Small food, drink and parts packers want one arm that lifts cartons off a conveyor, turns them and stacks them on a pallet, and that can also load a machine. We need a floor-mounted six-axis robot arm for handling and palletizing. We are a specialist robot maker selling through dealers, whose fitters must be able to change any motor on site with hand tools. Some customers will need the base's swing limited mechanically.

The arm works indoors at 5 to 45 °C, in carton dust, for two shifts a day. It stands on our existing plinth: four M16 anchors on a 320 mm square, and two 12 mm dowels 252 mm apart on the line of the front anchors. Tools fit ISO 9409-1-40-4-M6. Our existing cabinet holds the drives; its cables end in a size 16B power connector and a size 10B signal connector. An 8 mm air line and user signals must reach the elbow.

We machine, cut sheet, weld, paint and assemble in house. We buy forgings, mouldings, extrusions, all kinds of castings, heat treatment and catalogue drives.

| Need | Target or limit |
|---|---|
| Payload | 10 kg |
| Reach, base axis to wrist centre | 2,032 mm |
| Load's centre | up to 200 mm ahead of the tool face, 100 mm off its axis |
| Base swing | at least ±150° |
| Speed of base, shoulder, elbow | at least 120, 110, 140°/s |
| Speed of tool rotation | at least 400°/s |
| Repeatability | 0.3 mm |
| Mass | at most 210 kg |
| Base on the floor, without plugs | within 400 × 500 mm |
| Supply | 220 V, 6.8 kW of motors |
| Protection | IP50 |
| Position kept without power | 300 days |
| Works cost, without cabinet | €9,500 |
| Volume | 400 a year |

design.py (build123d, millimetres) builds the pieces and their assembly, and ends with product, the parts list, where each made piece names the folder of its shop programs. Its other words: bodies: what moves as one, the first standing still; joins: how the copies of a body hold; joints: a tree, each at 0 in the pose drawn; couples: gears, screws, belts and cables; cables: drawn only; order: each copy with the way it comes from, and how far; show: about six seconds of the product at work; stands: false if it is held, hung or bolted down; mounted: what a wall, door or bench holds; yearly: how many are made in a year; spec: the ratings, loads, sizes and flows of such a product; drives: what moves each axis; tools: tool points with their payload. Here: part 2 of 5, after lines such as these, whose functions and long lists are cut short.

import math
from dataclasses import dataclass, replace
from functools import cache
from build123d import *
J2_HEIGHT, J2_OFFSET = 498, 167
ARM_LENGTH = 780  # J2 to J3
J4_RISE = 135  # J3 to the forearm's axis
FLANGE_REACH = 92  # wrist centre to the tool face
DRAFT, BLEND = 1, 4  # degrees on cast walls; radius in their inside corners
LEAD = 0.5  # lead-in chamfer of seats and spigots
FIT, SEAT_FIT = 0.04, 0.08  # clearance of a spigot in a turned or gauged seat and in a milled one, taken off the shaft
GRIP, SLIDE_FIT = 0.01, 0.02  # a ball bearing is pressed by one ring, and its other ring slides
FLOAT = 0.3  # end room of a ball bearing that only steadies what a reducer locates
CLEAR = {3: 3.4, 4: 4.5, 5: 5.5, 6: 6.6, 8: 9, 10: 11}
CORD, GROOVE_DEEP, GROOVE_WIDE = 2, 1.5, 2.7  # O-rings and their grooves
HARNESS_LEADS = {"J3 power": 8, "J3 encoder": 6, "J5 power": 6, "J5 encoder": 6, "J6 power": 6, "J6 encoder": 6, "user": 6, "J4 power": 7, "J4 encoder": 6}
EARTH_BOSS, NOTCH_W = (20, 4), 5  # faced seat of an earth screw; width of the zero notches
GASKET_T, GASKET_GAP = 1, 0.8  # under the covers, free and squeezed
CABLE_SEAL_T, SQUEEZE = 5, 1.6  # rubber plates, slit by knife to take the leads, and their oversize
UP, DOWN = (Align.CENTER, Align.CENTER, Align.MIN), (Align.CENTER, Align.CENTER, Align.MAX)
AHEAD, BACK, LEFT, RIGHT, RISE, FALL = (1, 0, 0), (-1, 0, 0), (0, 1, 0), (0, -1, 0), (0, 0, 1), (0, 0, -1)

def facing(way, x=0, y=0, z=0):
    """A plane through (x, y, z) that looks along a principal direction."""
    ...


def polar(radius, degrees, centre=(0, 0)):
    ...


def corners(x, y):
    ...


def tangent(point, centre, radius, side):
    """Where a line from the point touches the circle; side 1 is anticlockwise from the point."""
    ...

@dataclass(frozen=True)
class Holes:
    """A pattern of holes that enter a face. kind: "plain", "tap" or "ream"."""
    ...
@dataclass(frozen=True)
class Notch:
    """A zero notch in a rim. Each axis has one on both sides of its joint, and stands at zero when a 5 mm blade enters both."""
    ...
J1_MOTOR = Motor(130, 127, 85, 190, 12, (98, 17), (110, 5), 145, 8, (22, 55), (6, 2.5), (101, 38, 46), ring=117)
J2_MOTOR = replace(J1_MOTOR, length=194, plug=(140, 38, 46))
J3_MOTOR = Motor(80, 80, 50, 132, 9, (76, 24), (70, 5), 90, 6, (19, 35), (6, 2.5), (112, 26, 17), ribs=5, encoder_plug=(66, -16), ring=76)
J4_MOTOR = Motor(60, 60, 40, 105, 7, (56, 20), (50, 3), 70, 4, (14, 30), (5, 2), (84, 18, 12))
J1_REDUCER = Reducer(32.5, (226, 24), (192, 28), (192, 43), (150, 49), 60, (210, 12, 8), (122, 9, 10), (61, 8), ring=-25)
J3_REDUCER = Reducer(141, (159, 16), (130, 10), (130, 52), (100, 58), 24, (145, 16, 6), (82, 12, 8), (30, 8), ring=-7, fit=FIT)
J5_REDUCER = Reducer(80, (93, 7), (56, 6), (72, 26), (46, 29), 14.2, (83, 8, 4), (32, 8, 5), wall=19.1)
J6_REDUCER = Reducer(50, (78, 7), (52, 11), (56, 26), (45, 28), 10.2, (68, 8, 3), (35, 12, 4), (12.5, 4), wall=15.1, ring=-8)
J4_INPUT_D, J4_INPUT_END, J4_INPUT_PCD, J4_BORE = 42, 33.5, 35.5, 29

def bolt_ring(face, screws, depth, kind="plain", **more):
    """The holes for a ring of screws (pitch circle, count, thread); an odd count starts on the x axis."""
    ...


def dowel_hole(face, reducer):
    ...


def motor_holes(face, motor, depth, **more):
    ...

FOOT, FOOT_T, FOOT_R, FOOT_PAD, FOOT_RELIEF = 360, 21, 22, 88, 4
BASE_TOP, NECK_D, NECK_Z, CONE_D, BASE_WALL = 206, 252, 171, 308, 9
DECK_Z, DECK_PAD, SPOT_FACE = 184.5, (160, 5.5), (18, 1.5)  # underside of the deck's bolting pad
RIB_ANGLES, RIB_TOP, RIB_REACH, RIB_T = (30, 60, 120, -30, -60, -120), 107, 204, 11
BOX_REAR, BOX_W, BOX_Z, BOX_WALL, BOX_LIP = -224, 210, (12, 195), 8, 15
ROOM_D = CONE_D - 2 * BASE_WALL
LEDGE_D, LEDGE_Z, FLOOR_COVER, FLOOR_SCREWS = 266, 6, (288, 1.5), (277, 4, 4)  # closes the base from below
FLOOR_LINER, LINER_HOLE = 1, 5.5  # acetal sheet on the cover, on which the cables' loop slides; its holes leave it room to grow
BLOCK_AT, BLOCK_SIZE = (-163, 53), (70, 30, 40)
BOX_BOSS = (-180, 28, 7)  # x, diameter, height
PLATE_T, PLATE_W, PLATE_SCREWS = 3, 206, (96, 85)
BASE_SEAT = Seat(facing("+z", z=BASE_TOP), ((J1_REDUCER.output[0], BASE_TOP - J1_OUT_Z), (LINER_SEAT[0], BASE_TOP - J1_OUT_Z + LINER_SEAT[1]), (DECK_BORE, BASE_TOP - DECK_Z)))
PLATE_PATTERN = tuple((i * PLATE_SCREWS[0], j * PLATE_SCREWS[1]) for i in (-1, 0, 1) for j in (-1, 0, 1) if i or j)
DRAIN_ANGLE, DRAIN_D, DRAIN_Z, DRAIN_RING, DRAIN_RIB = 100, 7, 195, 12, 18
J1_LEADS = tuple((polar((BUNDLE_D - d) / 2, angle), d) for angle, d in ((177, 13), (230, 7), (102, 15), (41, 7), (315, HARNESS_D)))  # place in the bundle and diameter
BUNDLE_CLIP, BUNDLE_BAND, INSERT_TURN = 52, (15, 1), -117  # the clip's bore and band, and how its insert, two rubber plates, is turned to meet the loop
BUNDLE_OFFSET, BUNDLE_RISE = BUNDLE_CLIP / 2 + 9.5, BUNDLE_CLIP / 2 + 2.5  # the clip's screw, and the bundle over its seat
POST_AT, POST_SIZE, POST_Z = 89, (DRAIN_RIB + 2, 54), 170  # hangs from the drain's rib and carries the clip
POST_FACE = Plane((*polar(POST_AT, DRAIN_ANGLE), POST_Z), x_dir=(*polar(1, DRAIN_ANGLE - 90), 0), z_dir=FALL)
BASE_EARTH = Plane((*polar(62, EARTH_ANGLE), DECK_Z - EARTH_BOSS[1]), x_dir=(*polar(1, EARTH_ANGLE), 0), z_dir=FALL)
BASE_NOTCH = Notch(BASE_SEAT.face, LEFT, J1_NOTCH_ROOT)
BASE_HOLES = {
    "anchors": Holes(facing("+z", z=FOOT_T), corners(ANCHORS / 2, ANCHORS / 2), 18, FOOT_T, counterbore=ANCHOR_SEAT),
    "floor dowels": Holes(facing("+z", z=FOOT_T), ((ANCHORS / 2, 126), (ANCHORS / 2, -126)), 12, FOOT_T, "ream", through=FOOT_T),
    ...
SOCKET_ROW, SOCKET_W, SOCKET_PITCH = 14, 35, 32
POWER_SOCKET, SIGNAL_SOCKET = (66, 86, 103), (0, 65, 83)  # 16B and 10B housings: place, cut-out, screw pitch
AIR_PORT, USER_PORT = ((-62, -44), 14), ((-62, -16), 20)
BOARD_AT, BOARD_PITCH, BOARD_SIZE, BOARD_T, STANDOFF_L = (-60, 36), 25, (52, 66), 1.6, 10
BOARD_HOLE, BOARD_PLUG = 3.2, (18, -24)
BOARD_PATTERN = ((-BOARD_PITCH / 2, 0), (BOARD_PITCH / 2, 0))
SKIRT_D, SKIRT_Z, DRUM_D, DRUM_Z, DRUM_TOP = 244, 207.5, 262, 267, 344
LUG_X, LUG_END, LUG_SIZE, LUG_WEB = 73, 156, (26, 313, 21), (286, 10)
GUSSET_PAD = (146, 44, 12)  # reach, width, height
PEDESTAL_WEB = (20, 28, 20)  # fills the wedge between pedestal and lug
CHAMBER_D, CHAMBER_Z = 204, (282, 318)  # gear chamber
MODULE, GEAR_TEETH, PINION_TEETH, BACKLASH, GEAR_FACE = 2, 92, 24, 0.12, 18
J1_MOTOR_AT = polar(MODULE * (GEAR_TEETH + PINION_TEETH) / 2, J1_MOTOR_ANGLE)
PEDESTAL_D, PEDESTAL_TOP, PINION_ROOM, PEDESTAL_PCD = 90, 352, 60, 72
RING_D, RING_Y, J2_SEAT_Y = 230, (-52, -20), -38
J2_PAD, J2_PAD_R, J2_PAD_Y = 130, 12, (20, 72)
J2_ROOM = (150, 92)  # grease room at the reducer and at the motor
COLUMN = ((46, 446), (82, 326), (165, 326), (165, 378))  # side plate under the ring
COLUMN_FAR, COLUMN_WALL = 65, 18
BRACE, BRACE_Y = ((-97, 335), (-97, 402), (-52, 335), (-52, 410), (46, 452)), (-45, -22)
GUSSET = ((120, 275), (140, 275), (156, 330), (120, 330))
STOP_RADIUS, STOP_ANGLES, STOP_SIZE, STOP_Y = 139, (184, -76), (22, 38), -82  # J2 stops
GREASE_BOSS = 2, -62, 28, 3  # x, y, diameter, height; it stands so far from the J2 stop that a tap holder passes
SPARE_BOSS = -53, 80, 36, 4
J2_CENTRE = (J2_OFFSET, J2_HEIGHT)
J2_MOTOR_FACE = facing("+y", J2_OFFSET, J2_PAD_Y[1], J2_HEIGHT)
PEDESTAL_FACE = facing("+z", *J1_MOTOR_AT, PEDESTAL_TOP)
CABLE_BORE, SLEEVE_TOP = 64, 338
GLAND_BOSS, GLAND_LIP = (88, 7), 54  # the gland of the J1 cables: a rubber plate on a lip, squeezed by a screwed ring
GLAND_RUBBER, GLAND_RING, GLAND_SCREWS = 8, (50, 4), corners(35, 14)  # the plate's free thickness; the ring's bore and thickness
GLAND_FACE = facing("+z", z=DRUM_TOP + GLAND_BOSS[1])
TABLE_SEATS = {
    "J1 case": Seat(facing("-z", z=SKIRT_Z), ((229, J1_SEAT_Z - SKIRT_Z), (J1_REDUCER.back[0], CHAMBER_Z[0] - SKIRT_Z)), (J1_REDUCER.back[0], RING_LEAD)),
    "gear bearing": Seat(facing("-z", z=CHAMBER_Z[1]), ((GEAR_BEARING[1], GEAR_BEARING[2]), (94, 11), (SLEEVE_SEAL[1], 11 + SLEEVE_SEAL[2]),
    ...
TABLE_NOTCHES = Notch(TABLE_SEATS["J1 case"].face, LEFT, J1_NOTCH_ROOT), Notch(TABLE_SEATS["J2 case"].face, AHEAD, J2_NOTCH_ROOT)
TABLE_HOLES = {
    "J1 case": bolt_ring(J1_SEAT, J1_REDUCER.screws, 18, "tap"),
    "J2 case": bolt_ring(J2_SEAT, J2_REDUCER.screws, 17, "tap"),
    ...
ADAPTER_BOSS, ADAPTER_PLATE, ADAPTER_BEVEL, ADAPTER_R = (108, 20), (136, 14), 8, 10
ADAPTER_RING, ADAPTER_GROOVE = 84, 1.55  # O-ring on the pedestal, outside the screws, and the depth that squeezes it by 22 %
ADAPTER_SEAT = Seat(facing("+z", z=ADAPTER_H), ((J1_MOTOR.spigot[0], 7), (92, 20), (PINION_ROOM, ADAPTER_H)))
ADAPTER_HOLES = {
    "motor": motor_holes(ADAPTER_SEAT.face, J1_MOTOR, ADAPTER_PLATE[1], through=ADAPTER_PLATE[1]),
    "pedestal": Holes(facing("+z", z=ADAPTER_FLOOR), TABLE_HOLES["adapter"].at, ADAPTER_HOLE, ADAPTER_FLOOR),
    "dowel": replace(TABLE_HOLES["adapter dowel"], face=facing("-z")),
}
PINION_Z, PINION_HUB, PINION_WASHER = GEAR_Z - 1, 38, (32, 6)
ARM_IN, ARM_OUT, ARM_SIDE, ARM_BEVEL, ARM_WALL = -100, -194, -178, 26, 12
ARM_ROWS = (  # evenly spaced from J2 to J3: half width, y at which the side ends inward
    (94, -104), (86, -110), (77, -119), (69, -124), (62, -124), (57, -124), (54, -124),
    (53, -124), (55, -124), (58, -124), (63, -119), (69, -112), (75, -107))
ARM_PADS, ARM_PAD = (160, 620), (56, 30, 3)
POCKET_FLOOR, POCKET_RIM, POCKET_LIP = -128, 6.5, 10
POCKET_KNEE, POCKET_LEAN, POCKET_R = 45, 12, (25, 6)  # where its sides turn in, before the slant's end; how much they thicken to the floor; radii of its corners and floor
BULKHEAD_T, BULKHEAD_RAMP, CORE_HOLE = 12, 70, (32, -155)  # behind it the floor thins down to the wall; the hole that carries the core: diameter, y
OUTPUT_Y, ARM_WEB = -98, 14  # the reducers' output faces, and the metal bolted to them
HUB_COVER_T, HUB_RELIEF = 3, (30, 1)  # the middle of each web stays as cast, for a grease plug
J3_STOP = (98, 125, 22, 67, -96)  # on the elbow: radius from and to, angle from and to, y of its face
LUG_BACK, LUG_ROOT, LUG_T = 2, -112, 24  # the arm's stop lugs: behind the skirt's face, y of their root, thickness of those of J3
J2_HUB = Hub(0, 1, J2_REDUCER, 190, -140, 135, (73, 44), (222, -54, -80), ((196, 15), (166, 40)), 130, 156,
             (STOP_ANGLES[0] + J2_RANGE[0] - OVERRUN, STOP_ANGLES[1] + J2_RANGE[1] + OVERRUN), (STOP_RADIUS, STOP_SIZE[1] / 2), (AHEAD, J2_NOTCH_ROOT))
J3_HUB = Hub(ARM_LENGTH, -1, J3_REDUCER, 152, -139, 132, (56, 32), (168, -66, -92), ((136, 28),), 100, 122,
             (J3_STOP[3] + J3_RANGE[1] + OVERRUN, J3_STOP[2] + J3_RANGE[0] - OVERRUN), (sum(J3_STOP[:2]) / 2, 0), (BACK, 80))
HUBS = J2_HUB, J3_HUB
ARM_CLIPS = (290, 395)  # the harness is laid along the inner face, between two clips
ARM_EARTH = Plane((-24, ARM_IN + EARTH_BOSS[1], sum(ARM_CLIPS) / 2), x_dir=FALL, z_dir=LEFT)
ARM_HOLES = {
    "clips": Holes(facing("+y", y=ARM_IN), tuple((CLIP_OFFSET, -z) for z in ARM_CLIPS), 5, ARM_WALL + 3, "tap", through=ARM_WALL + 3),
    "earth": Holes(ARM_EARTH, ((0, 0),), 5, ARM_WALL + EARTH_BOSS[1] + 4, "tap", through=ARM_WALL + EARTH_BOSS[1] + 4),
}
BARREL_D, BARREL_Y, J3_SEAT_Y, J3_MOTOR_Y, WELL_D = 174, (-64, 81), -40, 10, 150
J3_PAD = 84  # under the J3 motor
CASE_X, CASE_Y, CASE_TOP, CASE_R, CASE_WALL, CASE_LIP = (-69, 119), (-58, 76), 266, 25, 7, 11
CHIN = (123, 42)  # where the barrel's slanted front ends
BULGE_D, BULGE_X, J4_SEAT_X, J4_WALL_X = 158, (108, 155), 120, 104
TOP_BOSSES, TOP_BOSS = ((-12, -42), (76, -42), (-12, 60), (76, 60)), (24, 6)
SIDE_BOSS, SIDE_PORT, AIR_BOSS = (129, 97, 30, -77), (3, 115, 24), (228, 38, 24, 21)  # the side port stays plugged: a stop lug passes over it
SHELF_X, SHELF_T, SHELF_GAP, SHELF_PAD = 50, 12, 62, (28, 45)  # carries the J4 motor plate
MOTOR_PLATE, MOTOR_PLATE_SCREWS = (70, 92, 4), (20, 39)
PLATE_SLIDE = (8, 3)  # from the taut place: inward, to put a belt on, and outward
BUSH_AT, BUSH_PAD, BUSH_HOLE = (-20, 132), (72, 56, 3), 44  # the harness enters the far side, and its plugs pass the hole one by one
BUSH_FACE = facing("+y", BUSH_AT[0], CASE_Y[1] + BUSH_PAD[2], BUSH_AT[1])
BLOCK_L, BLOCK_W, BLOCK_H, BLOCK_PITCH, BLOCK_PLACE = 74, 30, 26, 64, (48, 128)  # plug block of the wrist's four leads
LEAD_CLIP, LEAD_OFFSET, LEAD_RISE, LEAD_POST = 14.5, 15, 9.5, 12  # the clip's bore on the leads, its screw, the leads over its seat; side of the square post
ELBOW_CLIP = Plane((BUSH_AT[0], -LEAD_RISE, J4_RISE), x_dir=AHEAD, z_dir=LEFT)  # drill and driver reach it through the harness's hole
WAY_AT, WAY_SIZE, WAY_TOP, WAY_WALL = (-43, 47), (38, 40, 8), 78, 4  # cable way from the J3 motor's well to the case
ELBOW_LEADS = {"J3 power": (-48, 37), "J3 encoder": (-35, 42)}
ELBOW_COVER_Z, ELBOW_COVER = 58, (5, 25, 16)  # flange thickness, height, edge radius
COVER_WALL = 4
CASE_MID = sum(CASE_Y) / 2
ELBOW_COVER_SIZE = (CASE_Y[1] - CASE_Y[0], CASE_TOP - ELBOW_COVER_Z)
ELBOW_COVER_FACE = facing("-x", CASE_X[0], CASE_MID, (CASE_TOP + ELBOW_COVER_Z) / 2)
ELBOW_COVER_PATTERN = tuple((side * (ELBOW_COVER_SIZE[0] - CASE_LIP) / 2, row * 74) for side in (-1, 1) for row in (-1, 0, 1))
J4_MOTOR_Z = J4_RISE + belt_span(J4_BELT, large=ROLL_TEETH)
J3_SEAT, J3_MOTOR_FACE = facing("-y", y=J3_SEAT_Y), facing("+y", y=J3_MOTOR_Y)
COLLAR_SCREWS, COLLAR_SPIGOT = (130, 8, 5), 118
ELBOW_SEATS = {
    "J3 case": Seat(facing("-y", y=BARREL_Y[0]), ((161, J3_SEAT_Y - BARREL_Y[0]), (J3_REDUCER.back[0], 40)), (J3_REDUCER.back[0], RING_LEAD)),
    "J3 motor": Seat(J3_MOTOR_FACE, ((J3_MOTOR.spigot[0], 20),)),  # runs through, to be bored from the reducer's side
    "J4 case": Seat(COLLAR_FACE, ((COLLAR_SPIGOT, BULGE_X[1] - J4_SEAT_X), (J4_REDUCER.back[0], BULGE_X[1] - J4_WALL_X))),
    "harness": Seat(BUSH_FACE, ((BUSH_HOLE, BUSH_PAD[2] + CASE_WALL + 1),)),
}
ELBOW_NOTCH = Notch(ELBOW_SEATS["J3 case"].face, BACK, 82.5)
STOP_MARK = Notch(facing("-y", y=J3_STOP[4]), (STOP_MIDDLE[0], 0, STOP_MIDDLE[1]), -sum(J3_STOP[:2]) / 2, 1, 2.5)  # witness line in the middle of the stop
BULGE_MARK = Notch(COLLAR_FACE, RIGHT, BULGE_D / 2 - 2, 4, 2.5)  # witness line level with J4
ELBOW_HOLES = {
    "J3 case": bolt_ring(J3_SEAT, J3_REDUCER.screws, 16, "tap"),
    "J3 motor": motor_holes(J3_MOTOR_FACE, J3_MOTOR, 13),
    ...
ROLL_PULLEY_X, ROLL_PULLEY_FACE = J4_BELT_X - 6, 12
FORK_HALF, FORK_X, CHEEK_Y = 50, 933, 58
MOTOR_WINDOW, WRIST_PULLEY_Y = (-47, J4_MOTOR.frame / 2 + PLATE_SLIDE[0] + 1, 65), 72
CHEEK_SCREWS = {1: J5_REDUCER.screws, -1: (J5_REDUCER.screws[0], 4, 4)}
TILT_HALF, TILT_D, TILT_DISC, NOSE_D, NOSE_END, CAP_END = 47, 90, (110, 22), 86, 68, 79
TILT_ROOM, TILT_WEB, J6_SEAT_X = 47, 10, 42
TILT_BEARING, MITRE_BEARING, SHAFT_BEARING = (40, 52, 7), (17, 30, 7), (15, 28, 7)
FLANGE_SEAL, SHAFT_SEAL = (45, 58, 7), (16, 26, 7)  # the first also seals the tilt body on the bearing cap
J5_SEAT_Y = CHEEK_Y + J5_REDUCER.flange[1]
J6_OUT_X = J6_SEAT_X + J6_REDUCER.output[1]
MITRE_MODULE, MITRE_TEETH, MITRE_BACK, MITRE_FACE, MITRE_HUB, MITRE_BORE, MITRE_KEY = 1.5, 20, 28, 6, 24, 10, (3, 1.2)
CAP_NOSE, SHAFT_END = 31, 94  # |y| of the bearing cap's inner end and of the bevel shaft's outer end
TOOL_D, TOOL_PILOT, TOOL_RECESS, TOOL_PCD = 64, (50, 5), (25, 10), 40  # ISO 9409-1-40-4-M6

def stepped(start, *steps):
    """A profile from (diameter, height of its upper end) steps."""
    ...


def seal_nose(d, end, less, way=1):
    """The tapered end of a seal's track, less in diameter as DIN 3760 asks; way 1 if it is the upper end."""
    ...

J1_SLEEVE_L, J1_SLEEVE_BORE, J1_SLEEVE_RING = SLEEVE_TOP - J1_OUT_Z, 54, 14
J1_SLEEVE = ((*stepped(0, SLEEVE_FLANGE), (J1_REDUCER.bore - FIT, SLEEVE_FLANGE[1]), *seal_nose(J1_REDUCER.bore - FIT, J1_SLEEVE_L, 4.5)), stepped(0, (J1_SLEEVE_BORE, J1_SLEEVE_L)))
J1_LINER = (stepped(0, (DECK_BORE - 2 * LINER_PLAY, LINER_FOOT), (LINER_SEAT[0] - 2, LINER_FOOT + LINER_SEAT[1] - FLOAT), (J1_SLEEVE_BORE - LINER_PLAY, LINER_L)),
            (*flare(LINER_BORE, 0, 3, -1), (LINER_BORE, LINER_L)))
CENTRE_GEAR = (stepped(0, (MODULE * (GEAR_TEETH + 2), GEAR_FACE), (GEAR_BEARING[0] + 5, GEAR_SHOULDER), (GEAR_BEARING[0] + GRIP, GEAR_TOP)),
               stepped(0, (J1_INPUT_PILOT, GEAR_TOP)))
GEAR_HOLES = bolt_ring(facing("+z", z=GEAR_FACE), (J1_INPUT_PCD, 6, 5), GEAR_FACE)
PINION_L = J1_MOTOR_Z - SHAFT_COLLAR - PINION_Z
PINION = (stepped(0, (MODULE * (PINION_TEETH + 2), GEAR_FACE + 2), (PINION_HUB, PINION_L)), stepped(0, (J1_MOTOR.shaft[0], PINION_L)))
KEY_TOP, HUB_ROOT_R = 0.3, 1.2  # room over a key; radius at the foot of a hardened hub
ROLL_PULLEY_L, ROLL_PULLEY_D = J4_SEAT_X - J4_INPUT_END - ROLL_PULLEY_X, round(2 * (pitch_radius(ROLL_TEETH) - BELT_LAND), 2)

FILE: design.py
ROLL_PULLEY = (stepped(0, (ROLL_PULLEY_D, ROLL_PULLEY_FACE), (48, ROLL_PULLEY_L + 3)), stepped(0, (J4_BORE, ROLL_PULLEY_L), (J4_INPUT_D, ROLL_PULLEY_L + 3)))
ROLL_PULLEY_HOLES = bolt_ring(facing("-z"), (J4_INPUT_PCD, 6, 3), ROLL_PULLEY_L)
CAP_L, CAP_FLANGE = J5_SEAT_Y - CAP_NOSE, J5_REDUCER.flange[1]
CAP_SEAL, CAP_SHOULDER = CAP_L - MITRE_BEARING[2] - 1 - SHAFT_SEAL[2], CAP_L - TILT_BEARING[2] - FLOAT
BEARING_CAP = ((*stepped(0, (J5_REDUCER.flange[0], CAP_FLANGE), (J5_REDUCER.front[0] - FIT, J5_SEAT_Y - FORK_HALF)), (FLANGE_SEAL[0], J5_SEAT_Y - FORK_HALF),
                *seal_nose(FLANGE_SEAL[0], CAP_SHOULDER, 3), *stepped(CAP_SHOULDER, (TILT_BEARING[0] - SLIDE_FIT, CAP_L))),
               stepped(0, (SHAFT_BEARING[1], SHAFT_BEARING[2]), (21, CAP_SEAL), (SHAFT_SEAL[1], CAP_L - MITRE_BEARING[2]), (MITRE_BEARING[1], CAP_L)))
CAP_HOLES = bolt_ring(facing("-z"), CHEEK_SCREWS[-1], CAP_FLANGE)
MITRE_SEAT = 16  # length of a mitre gear on its shaft
MITRE_SHIM = (16, 1)  # DIN 988 rings behind each mitre gear, picked on each wrist to put its apex on the other shaft's axis: across, nominal thickness
MITRE_SHOULDER = MITRE_BACK + MITRE_SHIM[1]
SEAL_TRACK = (CAP_NOSE + MITRE_BEARING[2], 50)  # hardened and plunge-ground; it is thinner than the inner bearing's seat, so that no ring is pressed over it
SHAFT_SEATS = MITRE_BEARING[0] + GRIP, SHAFT_BEARING[0] + GRIP
BEVEL_SHAFT = ((*stepped(MITRE_BACK - MITRE_SEAT, (MITRE_BORE - FIT / 2, MITRE_SHOULDER), (MITRE_BEARING[0] + 3, CAP_NOSE), (SHAFT_SEATS[0], SEAL_TRACK[0])), (SHAFT_SEAL[0], SEAL_TRACK[0]),
                (SHAFT_SEAL[0], SEAL_TRACK[1] - 1), (SHAFT_SEATS[1], SEAL_TRACK[1]), (SHAFT_SEATS[1], WRIST_PULLEY_Y), *stepped(WRIST_PULLEY_Y, (J4_MOTOR.shaft[0] - FIT / 2, SHAFT_END))), ())
CIRCLIP = (14.3, 1, 1.1)  # DIN 471 for 15: groove diameter, ring, groove width
SHAFT_KEYS = ((MITRE_BORE, 3, 10, MITRE_BACK - 8, MITRE_KEY[1]), (J4_MOTOR.shaft[0], 5, 16, WRIST_PULLEY_Y + 11, J4_MOTOR.key[1]))  # shaft, width, length, middle, height over the shaft
NOSE_CAP_X = J6_SEAT_X + J6_REDUCER.flange[1]
NOSE_CAP_L = CAP_END - NOSE_CAP_X
NOSE_CAP = (stepped(0, (J6_REDUCER.flange[0] - SEAT_FIT, NOSE_CAP_L)),
            stepped(0, (J6_REDUCER.front[0] + 1, NOSE_CAP_L - FLANGE_SEAL[2] - 2), (FLANGE_SEAL[1] - 6, NOSE_CAP_L - FLANGE_SEAL[2]), (FLANGE_SEAL[1], NOSE_CAP_L)))
NOSE_CAP_HOLES = bolt_ring(facing("+z", z=NOSE_CAP_L), J6_REDUCER.screws, NOSE_CAP_L, counterbore=(6.5, 13))
NOSE_NOTCH = Notch(NOSE_CAP_HOLES.face, LEFT, J6_REDUCER.flange[0] / 2 - 4)
TOOL_L = FLANGE_REACH - J6_OUT_X
TOOL_SPIGOT, TOOL_NECK = (16, 2), CAP_END + 1 - J6_OUT_X  # centres it in the J6 output
TOOL_FLANGE = ((*stepped(-TOOL_SPIGOT[1], (TOOL_SPIGOT[0] - FIT / 2, 0)), *seal_nose(FLANGE_SEAL[0], 0, 3.5, -1), (FLANGE_SEAL[0], TOOL_NECK),
                *stepped(TOOL_NECK, (TOOL_D, TOOL_L - TOOL_PILOT[1]), (TOOL_PILOT[0] - FIT / 2, TOOL_L), (TOOL_RECESS[0], TOOL_L - TOOL_RECESS[1]))), ())
TOOL_NOTCH = Notch(facing("+z", z=TOOL_L - TOOL_PILOT[1]), LEFT, TOOL_D / 2 - 4, TOOL_L - TOOL_PILOT[1] - TOOL_NECK + LEAD)
# Six of the output's twelve M4 threads lie clear of the tool's holes. At 6.7 kN each and a friction of 0.12 they hold 84 N m; J6's brake gives 65.
TOOL_SCREWS = tuple(polar(J6_REDUCER.out_screws[0] / 2, gap + side * 180 / J6_REDUCER.out_screws[1]) for gap in (0, 180, 270) for side in (-1, 1))
TOOL_HOLES = {
    "output": Holes(facing("+z", z=TOOL_L), TOOL_SCREWS, CLEAR[J6_REDUCER.out_screws[2]], TOOL_L, counterbore=(7.5, 5)),
    "dowel": dowel_hole(facing("-z"), J6_REDUCER),
    "tool": bolt_ring(facing("+z", z=TOOL_L), (TOOL_PCD, 4, 6), 7, "tap"),
    "tool pin": Holes(facing("+z", z=TOOL_L), ((0, TOOL_PCD / 2),), 6, 6, "ream"),
}


# ======== Features ========
def chamfered(points, size=LEAD):
    """A closed (diameter, height) outline, anticlockwise, with its outside corners broken."""
    out = []
    for before, here, after in zip((points[-1], *points[:-1]), points, (*points[1:], points[0])):
        a, b, c = (Vector(d / 2, z) for d, z in (before, here, after))
        if here[0] and (b - a).cross(c - b).Z > 0:
            cut = min(size, 0.4 * (b - a).length, 0.4 * (c - b).length)
            out += [(2 * p.X, p.Y) for p in (b + (a - b).normalized() * cut, b + (c - b).normalized() * cut)]
        else:
            out.append(here)
    return out


def outline(profile, lead=LEAD):
    outer, inner = profile
    return chamfered((*outer, *(inner[::-1] or ((0, outer[-1][1]), (0, outer[0][1])))), lead)


def figure(points, plane=Plane.XY, radius=0):
    with BuildSketch(plane) as sketch:
        Polygon(*points, align=None)
        if radius:
            fillet(sketch.vertices(), radius)
    return sketch.sketch


def turn(points, plane=Plane.XY, mode=Mode.ADD):
    """Revolves a (diameter, height) outline about the plane's normal."""
    section = figure([(d / 2, z) for d, z in points], Plane(plane.origin, x_dir=plane.x_dir, z_dir=-plane.y_dir))
    revolve(section, Axis(plane.origin, plane.z_dir), mode=mode)


def boss(plane, d, height, mode=Mode.ADD):
    with Locations(plane.location):
        Cylinder(d / 2, abs(height), align=UP if height > 0 else DOWN, mode=mode)


def block(x, y, z, mode=Mode.ADD):
    with Locations((sum(x) / 2, sum(y) / 2, sum(z) / 2)):
        Box(*(abs(b - a) for a, b in (x, y, z)), mode=mode)


def side_plane(y):
    """Sketch plane with (x, z) coordinates; a negative extrusion runs toward +y."""
    return Plane.XZ.offset(-y)


def drill(*patterns):
    for holes in patterns:
        shape = [(0, 0), (holes.d, 0), (holes.d, -holes.depth)]
        if holes.drilled > holes.depth:
            shape += [(holes.d - holes.pitch, -holes.depth), (holes.d - holes.pitch, -holes.drilled)]
        if holes.counterbore:
            d, depth = holes.counterbore
            shape[1:2] = [(d, 0), (d, -depth), (holes.d, -depth)]
        if holes.countersink:
            shape[1:2] = [(holes.countersink, 0), (holes.d, (holes.d - holes.countersink) / 2)]
        with BuildPart() as tool:
            turn([*shape, (0, shape[-1][1])])
        with Locations(*holes.places()):
            add(tool.part, mode=Mode.SUBTRACT)


def bore(*seats):
    for seat in seats:
        shape, top = [(0, 0)], 0
        for d, depth in seat.steps:
            width, length = seat.lead(d)
            shape += [(d + 2 * width, -top), (d, -top - length), (d, -depth)]
            top = depth
        turn([*shape, (0, -top)], seat.face, Mode.SUBTRACT)


def notch(*notches):
    for mark in notches:
        with BuildSketch(mark.plane) as slot:
            SlotOverall(4 * NOTCH_W, mark.width, align=(Align.MIN, Align.CENTER))
        extrude(slot.sketch, -mark.length, mode=Mode.SUBTRACT)


def earth_boss(face, stock=0, mode=Mode.ADD):
    d, height = EARTH_BOSS
    turn([(0, -height - 3), (d, -height - 3), (d - 2, 0), *[(d - 2.2, stock)] * bool(stock), (0, stock)], face, mode)


def groove(plane, d, width, depth):
    """A groove in a shaft of diameter d, from the plane up."""
    turn([(d + 1, 0), (d + 1, width), (d - 2 * depth, width), (d - 2 * depth, 0)], plane, Mode.SUBTRACT)


def face_groove(plane, d, depth=GROOVE_DEEP):
    """The groove of an O-ring in a face that looks along the plane's normal."""
    turn([(d + side * GROOVE_WIDE, -deep) for side, deep in ((-1, 0), (1, 0), (1, depth), (-1, depth))], plane, Mode.SUBTRACT)


def inside_corners(part):
    """The edges at which two faces meet in a hollow."""
    sides = {}
    for face in part.faces():
        for edge in face.edges():
            sides.setdefault(edge, [edge % 0.5]).append(face.normal_at(edge @ 0.5))
    return ShapeList(edge for edge, (along, *normals) in sides.items() if normals[0].cross(normals[-1]).dot(along) < -0.3)


def sheet(blank, thickness):
    with BuildPart() as piece:
        extrude(blank, thickness)
    return piece.part


def gasket_blank(size, radius, width, screws):
    """A frame with rounded corners, or with round ends if the radius is half its height."""
    with BuildSketch() as blank:
        for inset, mode in ((0, Mode.ADD), (width, Mode.SUBTRACT)):
            length, height = (side - 2 * inset for side in size)
            if 2 * radius == size[1]:
                SlotOverall(length, height, mode=mode)
            else:
                RectangleRounded(length, height, max(radius - inset, 3), mode=mode)
        with Locations(*screws):
            Circle(CLEAR[4] / 2, mode=Mode.SUBTRACT)
    return blank.sketch


def involute(base, radius):
    roll = math.acos(min(base / radius, 1))
    return math.tan(roll) - roll


def tooth_flank(module, teeth, backlash):
    """(radius, half angle of the tooth in degrees) from root to tip, 20 degree involute."""
    pitch = module * teeth / 2
    base, root, tip = pitch * math.cos(math.radians(20)), pitch - 1.25 * module, pitch + module
    start = max(base, root)
    radii = [root] * (root < base) + [start + (tip - start) * k / 4 for k in range(5)]
    return [(r, math.degrees((math.pi * module / 2 - backlash) / (2 * pitch) + involute(base, pitch) - involute(base, r))) for r in radii]


def gear_gaps(teeth):
    """The gaps of a spur gear that has a tooth on the x axis."""
    flank = [(r, 180 / teeth - half) for r, half in tooth_flank(MODULE, teeth, BACKLASH / 2)]
    with BuildSketch() as gap:
        with BuildLine():
            sides = [Spline(*(polar(r, side * a) for r, a in flank)) for side in (1, -1)]
            Line(sides[0] @ 0, sides[1] @ 0)
            Polyline(sides[0] @ 1, (flank[-1][0] + 1, 0), sides[1] @ 1)
        make_face()
    with BuildSketch() as gaps:
        with PolarLocations(0, teeth, start_angle=180 / teeth):
            add(gap.sketch)
    return gaps.sketch


# ======== Base ========
def box_section(inset, radius):
    lean = (BOX_Z[1] - BOX_Z[0]) * math.tan(math.radians(DRAFT))
    low, high = BOX_W / 2 - inset, BOX_W / 2 - lean - inset
    return [(-low, BOX_Z[0] + inset), (low, BOX_Z[0] + inset), (high, BOX_Z[1] - inset), (-high, BOX_Z[1] - inset)], Plane.YZ.offset(BOX_REAR), radius


@cache
def base_body():
    with BuildPart() as body:
        with BuildSketch():
            RectangleRounded(FOOT, FOOT, FOOT_R)
        extrude(amount=FOOT_T, taper=DRAFT)
        block((-FOOT, FOOT), (FOOT_PAD - FOOT / 2, FOOT / 2 - FOOT_PAD), (0, FOOT_RELIEF), Mode.SUBTRACT)
        block((FOOT_PAD - FOOT / 2, FOOT / 2 - FOOT_PAD), (-FOOT, FOOT), (0, FOOT_RELIEF), Mode.SUBTRACT)
        turn([(0, FOOT_T), (CONE_D + 10, FOOT_T), (CONE_D + 2, FOOT_T + 2), (CONE_D - 3, FOOT_T + 8), (NECK_D + 1, NECK_Z), (NECK_D, BASE_TOP), (0, BASE_TOP)])
        rib_end = (NECK_D + (CONE_D - NECK_D) * (NECK_Z - RIB_TOP) / (NECK_Z - FOOT_T)) / 2
        for angle in RIB_ANGLES:
            for z, reach, width in ((FOOT_T - 1, RIB_REACH, RIB_T), (RIB_TOP, rib_end - 1, RIB_T - 3)):
                with BuildSketch(Plane.XY.offset(z).rotated((0, 0, angle))):
                    with Locations((reach, 0)):
                        RectangleRounded(reach - NECK_D / 2 + 5, width, 3, align=(Align.MAX, Align.CENTER))
            loft()
        extrude(figure(*box_section(0, 4)), -BOX_REAR - 40, dir=(1, 0, 0))
        with BuildSketch(Plane.XY.offset(BOX_Z[1])):  # blocks for a J1 stop
            with Locations(BLOCK_AT, (BLOCK_AT[0], -BLOCK_AT[1])):
                RectangleRounded(*BLOCK_SIZE[:2], 5)
        extrude(amount=BLOCK_SIZE[2], taper=DRAFT)
        fillet(body.edges().group_by(Axis.Z)[-1], 3)
        fillet(inside_corners(body.part).filter_by_position(Axis.Z, BOX_Z[0] - 1, BASE_TOP), BLEND)
        x, d, height = BOX_BOSS
        turn([(0, 0), (d + 4, 0), (d, 2), (d - 1, height - 2), (d - 5, height), (0, height)], facing("+z", x, 0, BOX_Z[1]))
    return body.part


@cache
def base_room(stock=0):
    neck, (pad, rise) = NECK_D - 2 * BASE_WALL, DECK_PAD
    with BuildPart() as room:
        turn([(0, 0), (ROOM_D, 0), (ROOM_D, LEDGE_Z), (LEDGE_D, LEDGE_Z), (LEDGE_D, FOOT_T), (ROOM_D - 3, FOOT_T + 8), (neck, NECK_Z),
              (neck, DECK_Z - 4), (neck - 16, DECK_Z + rise), (pad + 8, DECK_Z + rise), (pad, DECK_Z), (0, DECK_Z)])
        points, plane, radius = box_section(BOX_WALL + 1, 6)
        extrude(figure([(y, min(z, DECK_Z - 2)) for y, z in points], plane.offset(BOX_LIP), radius), -BOX_REAR - BOX_LIP - 66, dir=(1, 0, 0))
        extrude(figure(*box_section(BOX_LIP - 1, 4)), BOX_LIP, dir=(1, 0, 0))
        with BuildSketch(POST_FACE):
            with Locations((0, BUNDLE_OFFSET / 2)):
                RectangleRounded(*POST_SIZE, 5)
        extrude(amount=POST_Z - DECK_Z - rise, mode=Mode.SUBTRACT)
        with BuildSketch(Plane.XY.offset(DECK_Z).rotated((0, 0, DRAIN_ANGLE))):
            Rectangle(NECK_D / 2, DRAIN_RIB, align=(Align.MIN, Align.CENTER))
        extrude(amount=rise, mode=Mode.SUBTRACT)
        earth_boss(BASE_EARTH, stock, Mode.SUBTRACT)
    return room.part


def make_base():
    with BuildPart() as base:
        add(base_body())
        add(base_room(), mode=Mode.SUBTRACT)
        bore(BASE_SEAT)
        notch(BASE_NOTCH)
        drill(*BASE_HOLES.values())
    return base.part


def socket_screws(socket):
    return [(socket[0] + x, SOCKET_ROW + y) for x, y in corners(SOCKET_PITCH / 2, socket[2] / 2)]

@cache
def connector_plate_blank():
    with BuildSketch() as blank:
        RectangleRounded(PLATE_W, BOX_Z[1] - BOX_Z[0], 4)
        with Locations(*PLATE_PATTERN, *socket_screws(POWER_SOCKET), *socket_screws(SIGNAL_SOCKET)):
            Circle(CLEAR[4] / 2, mode=Mode.SUBTRACT)
        for x, length, _ in (POWER_SOCKET, SIGNAL_SOCKET):
            with Locations((x, SOCKET_ROW)):
                RectangleRounded(SOCKET_W, length, 2, mode=Mode.SUBTRACT)
        for at, d in (AIR_PORT, USER_PORT):
            with Locations(at):
                Circle(d / 2 + 0.2, mode=Mode.SUBTRACT)
        with Locations(BOARD_AT), Locations(*BOARD_PATTERN):
            Circle(CLEAR[3] / 2, mode=Mode.SUBTRACT)
    return blank.sketch


def make_connector_plate():
    return sheet(connector_plate_blank(), PLATE_T)


def plate_gasket_blank():
    return gasket_blank((PLATE_W, BOX_Z[1] - BOX_Z[0]), 4, BOX_LIP - 1, PLATE_PATTERN)


def make_plate_gasket():
    return sheet(plate_gasket_blank(), GASKET_T)


def floor_cover_blank(hole=CLEAR[FLOOR_SCREWS[2]]):
    with BuildSketch() as blank:
        Circle(FLOOR_COVER[0] / 2)
        with Locations(*BASE_HOLES["floor cover"].at):
            Circle(hole / 2, mode=Mode.SUBTRACT)
    return blank.sketch


def make_floor_cover():
    return sheet(floor_cover_blank(), FLOOR_COVER[1])


def make_floor_liner():
    return sheet(floor_cover_blank(LINER_HOLE), FLOOR_LINER)


def make_battery_board():
    with BuildPart() as board:
        with BuildSketch():
            Rectangle(*BOARD_SIZE)
            with Locations(*BOARD_PATTERN):
                Circle(BOARD_HOLE / 2, mode=Mode.SUBTRACT)
        extrude(amount=BOARD_T)
    return board.part


def make_j1_sleeve():
    with BuildPart() as sleeve:
        turn(outline(J1_SLEEVE))
        groove(Plane.XY.offset(J1_SLEEVE_RING), J1_REDUCER.bore, GROOVE_WIDE, GROOVE_DEEP)
    return sleeve.part


def make_j1_liner():
    """It stands loose in the sleeve, so that it turns with the cables and they rub on nothing."""
    return turned(J1_LINER)


# ======== Turntable ========
@cache
def drum_body():
    with BuildPart() as drum:
        turn([(0, SKIRT_Z), (SKIRT_D - 1, SKIRT_Z), (SKIRT_D + 1, DRUM_Z), (DRUM_D + 1, DRUM_Z), (DRUM_D - 1.5, DRUM_TOP), (0, DRUM_TOP)])
        fillet(drum.edges().group_by(Axis.Z)[-1], 3)
        with BuildSketch(Plane.XY.offset(DRUM_Z)):  # transport lugs
            with Locations((LUG_X, 0), (-LUG_X, 0)):
                RectangleRounded(*LUG_SIZE[:2], 3)
        extrude(amount=LUG_SIZE[2], taper=DRAFT)
        with BuildSketch(Plane.XY.offset(DRUM_Z)):
            Rectangle(2 * LUG_X, LUG_WEB[0])
        extrude(amount=LUG_WEB[1], taper=DRAFT)
        with BuildSketch(Plane.XY.offset(DRUM_Z)):
            RectangleRounded(*GUSSET_PAD[:2], 4, align=(Align.MIN, Align.CENTER))
        extrude(amount=GUSSET_PAD[2], taper=DRAFT)
        fillet(inside_corners(drum.part).filter_by_position(Axis.Z, DRUM_Z + 1, DRUM_TOP), BLEND)
        turn([(0, DRUM_Z - PEDESTAL_TOP), (PEDESTAL_D + 3, DRUM_Z - PEDESTAL_TOP), (PEDESTAL_D, 0), (0, 0)], PEDESTAL_FACE)
        with BuildSketch(Plane.XY.offset(DRUM_Z)):
            with Locations((LUG_X - LUG_SIZE[0] / 2, J1_MOTOR_AT[1])):
                Rectangle(*PEDESTAL_WEB[:2], align=(Align.CENTER, Align.MIN))
        extrude(amount=PEDESTAL_WEB[2], taper=DRAFT)
        for x, y, d, height in (GREASE_BOSS, SPARE_BOSS):
            turn([(0, 0), (d + 2, 0), (d - 2, height), (0, height)], facing("+z", x, y, DRUM_TOP))
        d, height = GLAND_BOSS
        turn([(0, -height), (d + 4, -height), (d + 1, 2 - height), (d, 0), (0, 0)], GLAND_FACE)
    return drum.part


def j2_pad(y):
    """The motor's pad is square below; above, it is round, with a lobe for each screw."""
    half = J2_PAD / 2
    with BuildSketch(side_plane(y).shift_origin((J2_OFFSET, y, J2_HEIGHT))) as pad:
        Rectangle(J2_PAD, half, align=(Align.CENTER, Align.MAX))
        fillet(pad.vertices().group_by(Axis.Y)[0], J2_PAD_R)
        Circle(half)
        with Locations((0, half - J2_PAD_R)):
            SlotOverall(J2_PAD, 2 * J2_PAD_R)
        offset(amount=BLEND)  # blends the lobes into the round
        offset(amount=-BLEND)
    return pad.sketch


@cache
def shoulder_body():
    radius, (rear, foot, toe, knee) = RING_D / 2, COLUMN
    with BuildPart() as shoulder:
        with BuildSketch(side_plane(RING_Y[0])) as plate:
            with Locations(J2_CENTRE):
                Circle(radius)
            Polygon(rear, foot, toe, knee, tangent(knee, J2_CENTRE, radius - 1, 1), J2_CENTRE, (rear[0] + 20, J2_HEIGHT), align=None)
            fillet(plate.vertices().sort_by_distance((*toe, 0))[0], 6)
        extrude(amount=RING_Y[0] - RING_Y[1])
        fillet(shoulder.faces().sort_by(Axis.Y)[0].edges(), 2)
        outer_foot, outer_knee, inner_foot, inner_knee, crotch = BRACE
        with BuildPart() as strut:
            with BuildSketch(side_plane(BRACE_Y[0])) as brace:
                Polygon(outer_foot, inner_foot, inner_knee, crotch, J2_CENTRE, tangent(outer_knee, J2_CENTRE, radius - 1, -1), outer_knee, align=None)
                fillet(brace.vertices().sort_by_distance((*outer_knee, 0))[0], 45)
                fillet(brace.vertices().sort_by_distance((*inner_knee, 0))[0], 18)
            extrude(amount=BRACE_Y[0] - BRACE_Y[1])
            fillet(strut.edges().filter_by(Axis.Y, reverse=True), 4)
        turn([(0, 0), (RING_D - 2, 0), (J2_PAD + 4, J2_PAD_Y[0] - RING_Y[1] + 2), (0, J2_PAD_Y[0] - RING_Y[1] + 2)], facing("+y", J2_OFFSET, RING_Y[1], J2_HEIGHT))
        extrude(j2_pad(J2_PAD_Y[0] - 10), J2_PAD_Y[1] - J2_PAD_Y[0] + 10, dir=LEFT)
        under_pad, back = J2_HEIGHT - J2_PAD / 2 + 4, toe[0] - COLUMN_WALL
        front_wall = [(foot[0] + 20, foot[1]), toe, knee, (J2_OFFSET + 48, under_pad), (back, under_pad), (back, DRUM_TOP - 1), (foot[0] + 20, DRUM_TOP - 1)]
        extrude(figure(front_wall, side_plane(RING_Y[1])), COLUMN_FAR - RING_Y[1], dir=(0, 1, 0))
        extrude(figure(GUSSET, side_plane(0)), 8, both=True)
        for angle in STOP_ANGLES:  # J2 stops, each on a web from the side plate
            with BuildSketch(side_plane(RING_Y[1] - 6)):
                with Locations(polar(STOP_RADIUS, angle, J2_CENTRE)):
                    RectangleRounded(*STOP_SIZE, 4, rotation=angle)
            extrude(amount=RING_Y[1] - 6 - STOP_Y)
            fillet(shoulder.edges(Select.LAST).group_by(Axis.Y)[0], 3)
            with BuildSketch(side_plane(RING_Y[1] - 6)):
                with Locations(polar(STOP_RADIUS - 15, angle, J2_CENTRE)):
                    Rectangle(STOP_SIZE[0] + 8, STOP_SIZE[1] - 2, rotation=angle)
            extrude(amount=RING_Y[1] - 8 - RING_Y[0])
    return shoulder.part


@cache
def turntable_body():
    with BuildPart() as body:
        add(drum_body())
        add(shoulder_body())
        on_deck = inside_corners(body.part).filter_by_position(Axis.Z, DRUM_TOP - 0.1, DRUM_TOP + 0.1)
        fillet(on_deck.filter_by_position(Axis.Y, RING_Y[0] - 1, RING_Y[1] + 1).filter_by(lambda e: e.center().X < BRACE[2][0] + 1 or e.center().X > BRACE[4][0]), BLEND)
    return body.part


@cache
def table_rooms():
    """Gear chamber with the pinion's pocket, and the grease room of J2."""
    low, high = CHAMBER_Z
    with BuildPart() as rooms:
        turn([(0, low), (CHAMBER_D, low), (CHAMBER_D + 16, low + 8), (CHAMBER_D + 16, high - 6), (CHAMBER_D + 4, high), (0, high)])
        boss(PEDESTAL_FACE, PINION_ROOM, low - PEDESTAL_TOP)
        turn([(0, 0), (J2_ROOM[0], 0), (J2_ROOM[1], 40), (J2_ROOM[1], J2_PAD_Y[1] - RING_Y[1]), (0, J2_PAD_Y[1] - RING_Y[1])], facing("+y", J2_OFFSET, RING_Y[1], J2_HEIGHT))
    return rooms.part


def make_turntable():
    with BuildPart() as table:
        add(turntable_body())
        add(table_rooms(), mode=Mode.SUBTRACT)
        block((-DRUM_D, DRUM_D), (-DRUM_D, -LUG_END), (SKIRT_Z, DRUM_TOP), Mode.SUBTRACT)  # the gates are milled off here
        bore(*TABLE_SEATS.values())
        boss(GLAND_FACE, CABLE_BORE, -GLAND_BOSS[1], Mode.SUBTRACT)
        face_groove(J2_MOTOR_FACE, J2_MOTOR.ring)
        notch(*TABLE_NOTCHES)
        drill(*TABLE_HOLES.values())
    return table.part


def five_hole_blank(seat):
    """A rubber plate for the five J1 cables; a seat of this diameter squeezes it on to them."""
    with BuildSketch() as blank:
        Circle((seat + SQUEEZE) / 2)
        for at, d in J1_LEADS:
            with Locations(at):
                Circle(d / 2, mode=Mode.SUBTRACT)
    return blank.sketch


def make_j1_cable_seal():
    return sheet(five_hole_blank(CABLE_BORE), GLAND_RUBBER)


def make_bundle_insert():
    return sheet(five_hole_blank(BUNDLE_CLIP), GLAND_RUBBER)


def gland_ring_blank():
    with BuildSketch() as blank:
        Circle(GLAND_BOSS[0] / 2)
        Circle(GLAND_RING[0] / 2, mode=Mode.SUBTRACT)
        with Locations(*GLAND_SCREWS):
            Circle(CLEAR[4] / 2, mode=Mode.SUBTRACT)
    return blank.sketch


def make_gland_ring():
    return sheet(gland_ring_blank(), GLAND_RING[1])


def make_j1_adapter():
    d, height = ADAPTER_BOSS
    with BuildPart() as adapter:
        turn([(0, 0), (d - 2 * ADAPTER_BEVEL, 0), (d, ADAPTER_BEVEL), (d, height), (0, height)])
        with BuildSketch(Plane.XY.offset(height)):
            RectangleRounded(ADAPTER_PLATE[0], ADAPTER_PLATE[0], ADAPTER_R)
        extrude(amount=ADAPTER_PLATE[1])
        bore(ADAPTER_SEAT)
        face_groove(ADAPTER_SEAT.face, J1_MOTOR.ring)
        face_groove(facing("-z"), ADAPTER_RING, ADAPTER_GROOVE)
        drill(*ADAPTER_HOLES.values())
    return adapter.part


def make_centre_gear():
    with BuildPart() as gear:
        turn(outline(CENTRE_GEAR))
        fillet(inside_corners(gear.part).group_by(Axis.Z)[0], HUB_ROOT_R)
        extrude(gear_gaps(GEAR_TEETH), GEAR_FACE, dir=(0, 0, 1), mode=Mode.SUBTRACT)
        drill(GEAR_HOLES)
    return gear.part


def keyway(shaft, key, heights):
    block((0, shaft / 2 + key[1] + KEY_TOP), (-key[0] / 2, key[0] / 2), heights, Mode.SUBTRACT)


def make_j1_pinion():
    with BuildPart() as pinion:
        turn(outline(PINION))
        fillet(inside_corners(pinion.part), HUB_ROOT_R)
        extrude(gear_gaps(PINION_TEETH), GEAR_FACE + 2, dir=(0, 0, 1), mode=Mode.SUBTRACT)
        keyway(J1_MOTOR.shaft[0], J1_MOTOR.key, (0, PINION_L))
    return pinion.part


PINION_WASHER_HOLE = Holes(facing("+z", z=PINION_WASHER[1]), ((0, 0),), CLEAR[6], PINION_WASHER[1], countersink=13.5)


def make_pinion_washer():
    with BuildPart() as washer:
        Cylinder(PINION_WASHER[0] / 2, PINION_WASHER[1], align=UP)
        drill(PINION_WASHER_HOLE)
    return washer.part


# ======== Upper arm ========
def arm_section(z, half, side_in, wall):
    """The arm's octagon at height z; the outer one has a crease along each outer bevel."""
    inward = ARM_IN - side_in
    if wall:
        right = [(half - 28, ARM_IN - wall), (half - wall, ARM_IN - 28), (half - 1 - wall, ARM_SIDE + 4), (half - 3 - ARM_BEVEL, ARM_OUT + wall)]
    else:
        top, end = Vector(half - 1, ARM_SIDE), Vector(half - 1 - ARM_BEVEL, ARM_OUT)
        crease = [top + (end - top) * t + Vector(-0.4, 0.7) * deep for t, deep in ((0.3, 0), (0.4, 1.5), (0.5, 0))]
        right = [(half - inward, ARM_IN), (half, side_in), *((p.X, p.Y) for p in (top, *crease, end))]
    with BuildSketch(Plane.XY.offset(z)) as section:
        Polygon(*right[::-1], *((-x, y) for x, y in right), align=None)
        fillet(section.vertices().filter_by(lambda v: wall or not ARM_OUT + 1 < v.Y < ARM_SIDE - 1), 2 * BLEND if wall else 2.5)
    return section.sketch


def arm_loft(wall):
    loft([arm_section(ARM_LENGTH * k / (len(ARM_ROWS) - 1), half, side_in, wall) for k, (half, side_in) in enumerate(ARM_ROWS)])


@cache
def arm_body():
    with BuildPart() as body:
        arm_loft(0)
        for hub in HUBS:
            d, near, far = hub.skirt
            turn([(0, near), (d, near), (d, far + 2), (d - 4, far), (hub.d + 6, far), (hub.d, far - 3), (hub.d, ARM_SIDE + 10), (0, ARM_SIDE + 10)], hub.face("+y", 0))
            slant = [(hub.rim, -hub.d), (hub.rim, 0), (ARM_OUT, hub.scoop), (ARM_OUT - 10, hub.scoop), (ARM_OUT - 10, -hub.d)]
            extrude(figure([(y, hub.z + hub.way * s) for y, s in slant], Plane.YZ), hub.d, both=True, mode=Mode.SUBTRACT)
            for lug in hub.lugs:
                extrude(figure(lug, side_plane(near - LUG_BACK), 1.5), near - LUG_BACK - LUG_ROOT, dir=RIGHT)
        fillet(inside_corners(body.part).filter_by_position(Axis.Y, ARM_IN - 0.1, ARM_IN + 0.1).filter_by_position(Axis.Z, 0, ARM_CLIPS[0]), 2 * BLEND)  # the root of J2's wedge
        earth_boss(ARM_EARTH)
        with BuildSketch(side_plane(ARM_OUT + 1)):  # pads for a user's cable clamps
            with Locations(*((0, z) for z in ARM_PADS)):
                RectangleRounded(*ARM_PAD[:2], 9)
        extrude(amount=ARM_PAD[2] + 1, taper=15)
    return body.part


def pocket_section(hub, y, lean):
    """Round about the hub, and narrowing to the bulkhead."""
    radius = hub.d / 2 - POCKET_RIM
    knee, end = (hub.mouth[0] - lean, hub.scoop - POCKET_KNEE), (hub.mouth[1] - lean, hub.scoop - POCKET_LIP)
    right = tangent(knee, (0, 0), radius, -1), knee, end
    points = [(side * x, hub.way * s) for side in (1, -1) for x, s in right[::side]]
    with BuildSketch(hub.face("-y", y)) as section:
        with BuildLine():
            FilletPolyline(*points, radius=POCKET_R[0])
            ThreePointArc(points[-1], (0, -hub.way * radius), points[0])
        make_face()
    return section.sketch


@cache
def arm_room():
    with BuildPart() as room:
        arm_loft(ARM_WALL)
        for hub in HUBS:
            split(bisect_by=hub.bulkhead.offset(BULKHEAD_T))
        fillet([edge for end in (0, -1) for edge in room.faces().sort_by(Axis.Z)[end].edges()], BLEND)
        for hub in HUBS:
            start = hub.scoop - POCKET_LIP + BULKHEAD_T
            ramp = [(ARM_IN, start - 1), (POCKET_FLOOR, start - 1), (ARM_IN - ARM_WALL + 1, start + BULKHEAD_RAMP), (ARM_IN, start + BULKHEAD_RAMP)]
            extrude(figure([(y, hub.z + hub.way * s) for y, s in ramp], Plane.YZ), hub.d, both=True, mode=Mode.SUBTRACT)
            with BuildPart() as pocket:
                loft([pocket_section(hub, POCKET_FLOOR, POCKET_LEAN), pocket_section(hub, ARM_OUT - 1, 0)])
                fillet(pocket.faces().sort_by(Axis.Y)[-1].edges(), POCKET_R[1])
            boss(hub.bulkhead.offset(-1), CORE_HOLE[0], BULKHEAD_T + 2)
    return room.part


def hub_reliefs(hub, mode, stock=0):
    d, depth = HUB_RELIEF
    for face in (hub.face("+y", OUTPUT_Y), hub.face("-y", OUTPUT_Y - ARM_WEB)):
        turn([(0, -depth), (d - 2 * depth, -depth), (d, 0), (d, stock + 1), (0, stock + 1)], face, mode)


def make_upper_arm():
    with BuildPart() as arm:
        add(arm_body())
        add(arm_room(), mode=Mode.SUBTRACT)
        for hub in HUBS:
            bore(*hub.seats)
            hub_reliefs(hub, Mode.SUBTRACT)
            notch(hub.zero_notch)
            drill(*hub.holes.values())
        drill(*ARM_HOLES.values())
    return arm.part


def hub_cover_holes(hub):
    return bolt_ring(facing("+z", z=HUB_COVER_T), hub.cover_screws, HUB_COVER_T, countersink=6.8)


def hub_cover_jack(hub):
    """An M4 screw in this thread bears on the ledge and lifts the cover out."""
    return Holes(facing("+z", z=HUB_COVER_T), ((-hub.cover_screws[0] / 2, 0),), 4, HUB_COVER_T, "tap", through=HUB_COVER_T)


def hub_cover(hub):
    with BuildPart() as cover:
        Cylinder(hub.cover / 2, HUB_COVER_T, align=UP)
        drill(hub_cover_holes(hub), hub_cover_jack(hub))
    return cover.part


def make_j2_hub_cover():
    return hub_cover(J2_HUB)


def make_j3_hub_cover():
    return hub_cover(J3_HUB)


# ======== Elbow ========
def case_section(x, inset, bottom):
    with BuildSketch(Plane.YZ.offset(x)) as section:
        with Locations((CASE_MID, bottom)):
            Rectangle(CASE_Y[1] - CASE_Y[0] - 2 * inset, CASE_TOP - inset - bottom, align=(Align.CENTER, Align.MIN))
        fillet(section.vertices().group_by(Axis.Y)[-1], CASE_R - inset)
    return section.sketch


@cache
def elbow_body():
    radius = BARREL_D / 2
    with BuildPart() as body:
        extrude(case_section(CASE_X[0], 0, 30), CASE_X[1] - CASE_X[0])
        fillet(body.faces().sort_by(Axis.X)[-1].edges().filter_by(lambda e: e.center().Z > 31), 8)
        block((CASE_X[0], CASE_X[1]), CASE_Y, (0, CHIN[1] + 4), Mode.SUBTRACT)
        with BuildSketch(side_plane(0)) as chin:
            Circle(radius)
            Polygon((0, 0), tangent(CHIN, (0, 0), radius - 0.2, -1), CHIN, (CHIN[0], J4_RISE - 50), (0, J4_RISE - 50), align=None)
            fillet(chin.vertices().sort_by_distance((*CHIN, 0))[0], 15)
        for y in (CASE_Y[0], BARREL_Y[1]):
            extrude(chin.sketch, -y, taper=DRAFT)
        turn([(0, 0), (BARREL_D - 2.5, 0), (BARREL_D - 3, CASE_Y[0] - BARREL_Y[0]), (0, CASE_Y[0] - BARREL_Y[0])], facing("-y", y=CASE_Y[0]))
        with BuildPart() as bulge:
            turn([(0, BULGE_X[0] - 12), (BULGE_D - 48, BULGE_X[0] - 12), (BULGE_D, BULGE_X[0] + 4), (BULGE_D, BULGE_X[1]), (0, BULGE_X[1])], facing("+x", z=J4_RISE))
            fillet(bulge.edges().filter_by(GeomType.CIRCLE).sort_by(Axis.X)[1], BLEND)
        d, height = TOP_BOSS
        for x, y in TOP_BOSSES:
            turn([(0, -16), (d + 1, -16), (d, height - 1), (d - 2, height), (0, height)], facing("+z", x, y, CASE_TOP))
            fillet(body.edges(Select.NEW), BLEND - 1)
        inner, outer, start, end, y = J3_STOP
        with BuildSketch(side_plane(CASE_Y[0] + 1)) as stop:
            Circle(outer)
            Circle(inner, mode=Mode.SUBTRACT)
            Polygon((0, 0), polar(2 * outer, start), polar(2 * outer, end), align=None, mode=Mode.INTERSECT)
            fillet(stop.vertices(), 3)
        extrude(amount=CASE_Y[0] + 1 - y, taper=DRAFT)
        fillet(body.edges(Select.NEW), BLEND - 1)
        fillet(body.edges().group_by(Axis.Y)[0], 2)
        x, z, d, y = SIDE_BOSS
        turn([(0, 0), (d + 2, 0), (d - 1, -y - 2), (d - 4, -y), (0, -y)], facing("-y", x, 0, z))
        fillet(body.edges(Select.NEW), BLEND / 2)
        x, z, d = SIDE_PORT
        turn([(0, 0), (d + 2, 0), (d - 2, 3), (0, 3)], facing("-y", x, CASE_Y[0], z))
        z, wide, narrow, length = AIR_BOSS
        turn([(0, 0), (wide, 0), (wide - 1, 8), (wide - 5, 10), (narrow, 10), (narrow - 1, length - 2), (narrow - 5, length), (0, length)], facing("+x", CASE_X[1], 0, z))
        fillet(body.edges(Select.NEW), BLEND - 1)
        with BuildSketch(BUSH_FACE):
            RectangleRounded(*BUSH_PAD[:2], 8)
        extrude(amount=-BUSH_PAD[2] - 1, taper=-10)
    return body.part


def lead_post(seat, foot, top):
    """Leaves the post of a lead clip standing in a room, between two heights."""
    x, y, _ = seat.origin
    block((x - LEAD_POST / 2, x + LEAD_POST / 2), (y - LEAD_POST, y), (foot, top), Mode.SUBTRACT)


@cache
def elbow_room():
    """The case's hollow, the J3 motor's well and the J3 grease room."""
    rear, front = CASE_X[0] + CASE_LIP, CASE_X[1] - CASE_WALL
    with BuildPart() as room:
        extrude(case_section(rear, CASE_WALL, CHIN[1] + 4), front - rear)
        boss(facing("+y", y=-100), BARREL_D + 2, 200, Mode.SUBTRACT)
        boss(facing("+x", J4_WALL_X, 0, J4_RISE), COLLAR_SPIGOT + 8, 20, Mode.SUBTRACT)
        turn([(0, BULGE_X[0] - 4), (BULGE_D - 20, BULGE_X[0] - 4), (BULGE_D, BULGE_X[0] + 6), (0, BULGE_X[0] + 6)], facing("+x", z=J4_RISE), Mode.SUBTRACT)
        top, reach = J4_MOTOR_Z + SHELF_PAD[0], SHELF_PAD[1]
        for side, low in ((-1, J4_MOTOR_Z - SHELF_PAD[0]), (1, BLOCK_PLACE[1] - BLOCK_L / 2 - 2)):
            block((SHELF_X + 2, SHELF_X + 2 + SHELF_T), (side * SHELF_GAP / 2, side * 90), (low, top), Mode.SUBTRACT)
            block((SHELF_X, SHELF_X + 2), (side * SHELF_GAP / 2, side * reach), (2 * J4_MOTOR_Z - top, top), Mode.SUBTRACT)
        for x, y in TOP_BOSSES:
            boss(facing("-z", x, y, CASE_TOP), TOP_BOSS[0] - 4, 12, Mode.SUBTRACT)
        lead_post(ELBOW_CLIP, CHIN[1], J4_RISE + LEAD_POST / 2)
        with BuildSketch(ELBOW_COVER_FACE):
            RectangleRounded(*(size - 2 * CASE_LIP for size in ELBOW_COVER_SIZE), CASE_R - CASE_LIP)
        extrude(amount=-CASE_LIP)
        block(*((middle - side / 2 - WAY_WALL, middle + side / 2 + WAY_WALL) for middle, side in zip(WAY_AT, WAY_SIZE)), (0, WAY_TOP), Mode.SUBTRACT)
        turn([(0, -2), (WELL_D - 6, -2), (WELL_D, 1), (WELL_D, BARREL_Y[1] - J3_MOTOR_Y), (0, BARREL_Y[1] - J3_MOTOR_Y)], J3_MOTOR_FACE)
        with BuildSketch(J3_MOTOR_FACE):
            RectangleRounded(J3_PAD, J3_PAD, 8)
        extrude(amount=-2, mode=Mode.SUBTRACT)
        with BuildSketch():
            with Locations(WAY_AT):
                RectangleRounded(*WAY_SIZE)
        extrude(amount=BARREL_D / 2 + 2)
        grease = J3_MOTOR_Y - ELBOW_SEATS["J3 motor"].steps[-1][1]
        turn([(0, J3_SEAT_Y + 16), (J3_REDUCER.back[0] - 4, J3_SEAT_Y + 16), (J3_REDUCER.back[0] - 4, grease - 4), (J3_REDUCER.back[0] - 12, grease), (0, grease)], facing("+y"))
    return room.part

def make_elbow_housing():
    with BuildPart() as elbow:
        add(elbow_body())
        add(elbow_room(), mode=Mode.SUBTRACT)
        bore(*ELBOW_SEATS.values())
        face_groove(J3_MOTOR_FACE, J3_MOTOR.ring)
        notch(ELBOW_NOTCH, STOP_MARK, BULGE_MARK)
        drill(*ELBOW_HOLES.values())
    return elbow.part


ELBOW_COVER_HOLES = Holes(facing("+z", z=ELBOW_COVER[0]), ELBOW_COVER_PATTERN, CLEAR[4], ELBOW_COVER[0], countersink=9)


def elbow_dome(wall, below=0):
    _, height, radius = ELBOW_COVER
    with BuildPart() as dome:
        with BuildSketch(Plane.XY.offset(-below)):
            RectangleRounded(*(size - 2 * (CASE_LIP + wall) for size in ELBOW_COVER_SIZE), radius + 3 - wall)
        extrude(amount=height - wall + below, taper=2 * DRAFT)
        fillet(dome.edges().group_by(Axis.Z)[-1], radius - wall)
    return dome.part


def make_elbow_cover():
    with BuildPart() as cover:
        with BuildSketch():
            RectangleRounded(*ELBOW_COVER_SIZE, CASE_R)
        extrude(amount=ELBOW_COVER[0])
        add(elbow_dome(0))
        add(elbow_dome(COVER_WALL), mode=Mode.SUBTRACT)
        drill(ELBOW_COVER_HOLES)
    return cover.part


def elbow_gasket_blank():
    return gasket_blank(ELBOW_COVER_SIZE, CASE_R, CASE_LIP, ELBOW_COVER_PATTERN)


def make_elbow_gasket():
    return sheet(elbow_gasket_blank(), GASKET_T)


def elbow_cable_seal_blank():
    length, width, radius = WAY_SIZE
    with BuildSketch() as blank:
        RectangleRounded(length + SQUEEZE, width + SQUEEZE, radius)
        for name, (x, y) in ELBOW_LEADS.items():
            with Locations((x - WAY_AT[0], y - WAY_AT[1])):
                Circle(HARNESS_LEADS[name] / 2, mode=Mode.SUBTRACT)
    return blank.sketch


def make_elbow_cable_seal():
    return sheet(elbow_cable_seal_blank(), CABLE_SEAL_T)


MOTOR_PLATE_HOLES = motor_holes(facing("+z", z=MOTOR_PLATE[2]), J4_MOTOR, MOTOR_PLATE[2], through=MOTOR_PLATE[2])


@cache
def motor_plate_blank():
    with BuildSketch() as blank:
        RectangleRounded(*MOTOR_PLATE[:2], 5)
        Circle(J4_MOTOR.spigot[0] / 2 + 0.2, mode=Mode.SUBTRACT)
        inward, outward = PLATE_SLIDE
        with Locations(((outward - inward) / 2, 0)), Locations(*corners(*MOTOR_PLATE_SCREWS)):  # the plate slides to tighten its belt
            SlotCenterToCenter(inward + outward, CLEAR[5], mode=Mode.SUBTRACT)
    return blank.sketch


def make_motor_plate():
    with BuildPart() as plate:
        extrude(motor_plate_blank(), MOTOR_PLATE[2])
        drill(MOTOR_PLATE_HOLES)
    return plate.part
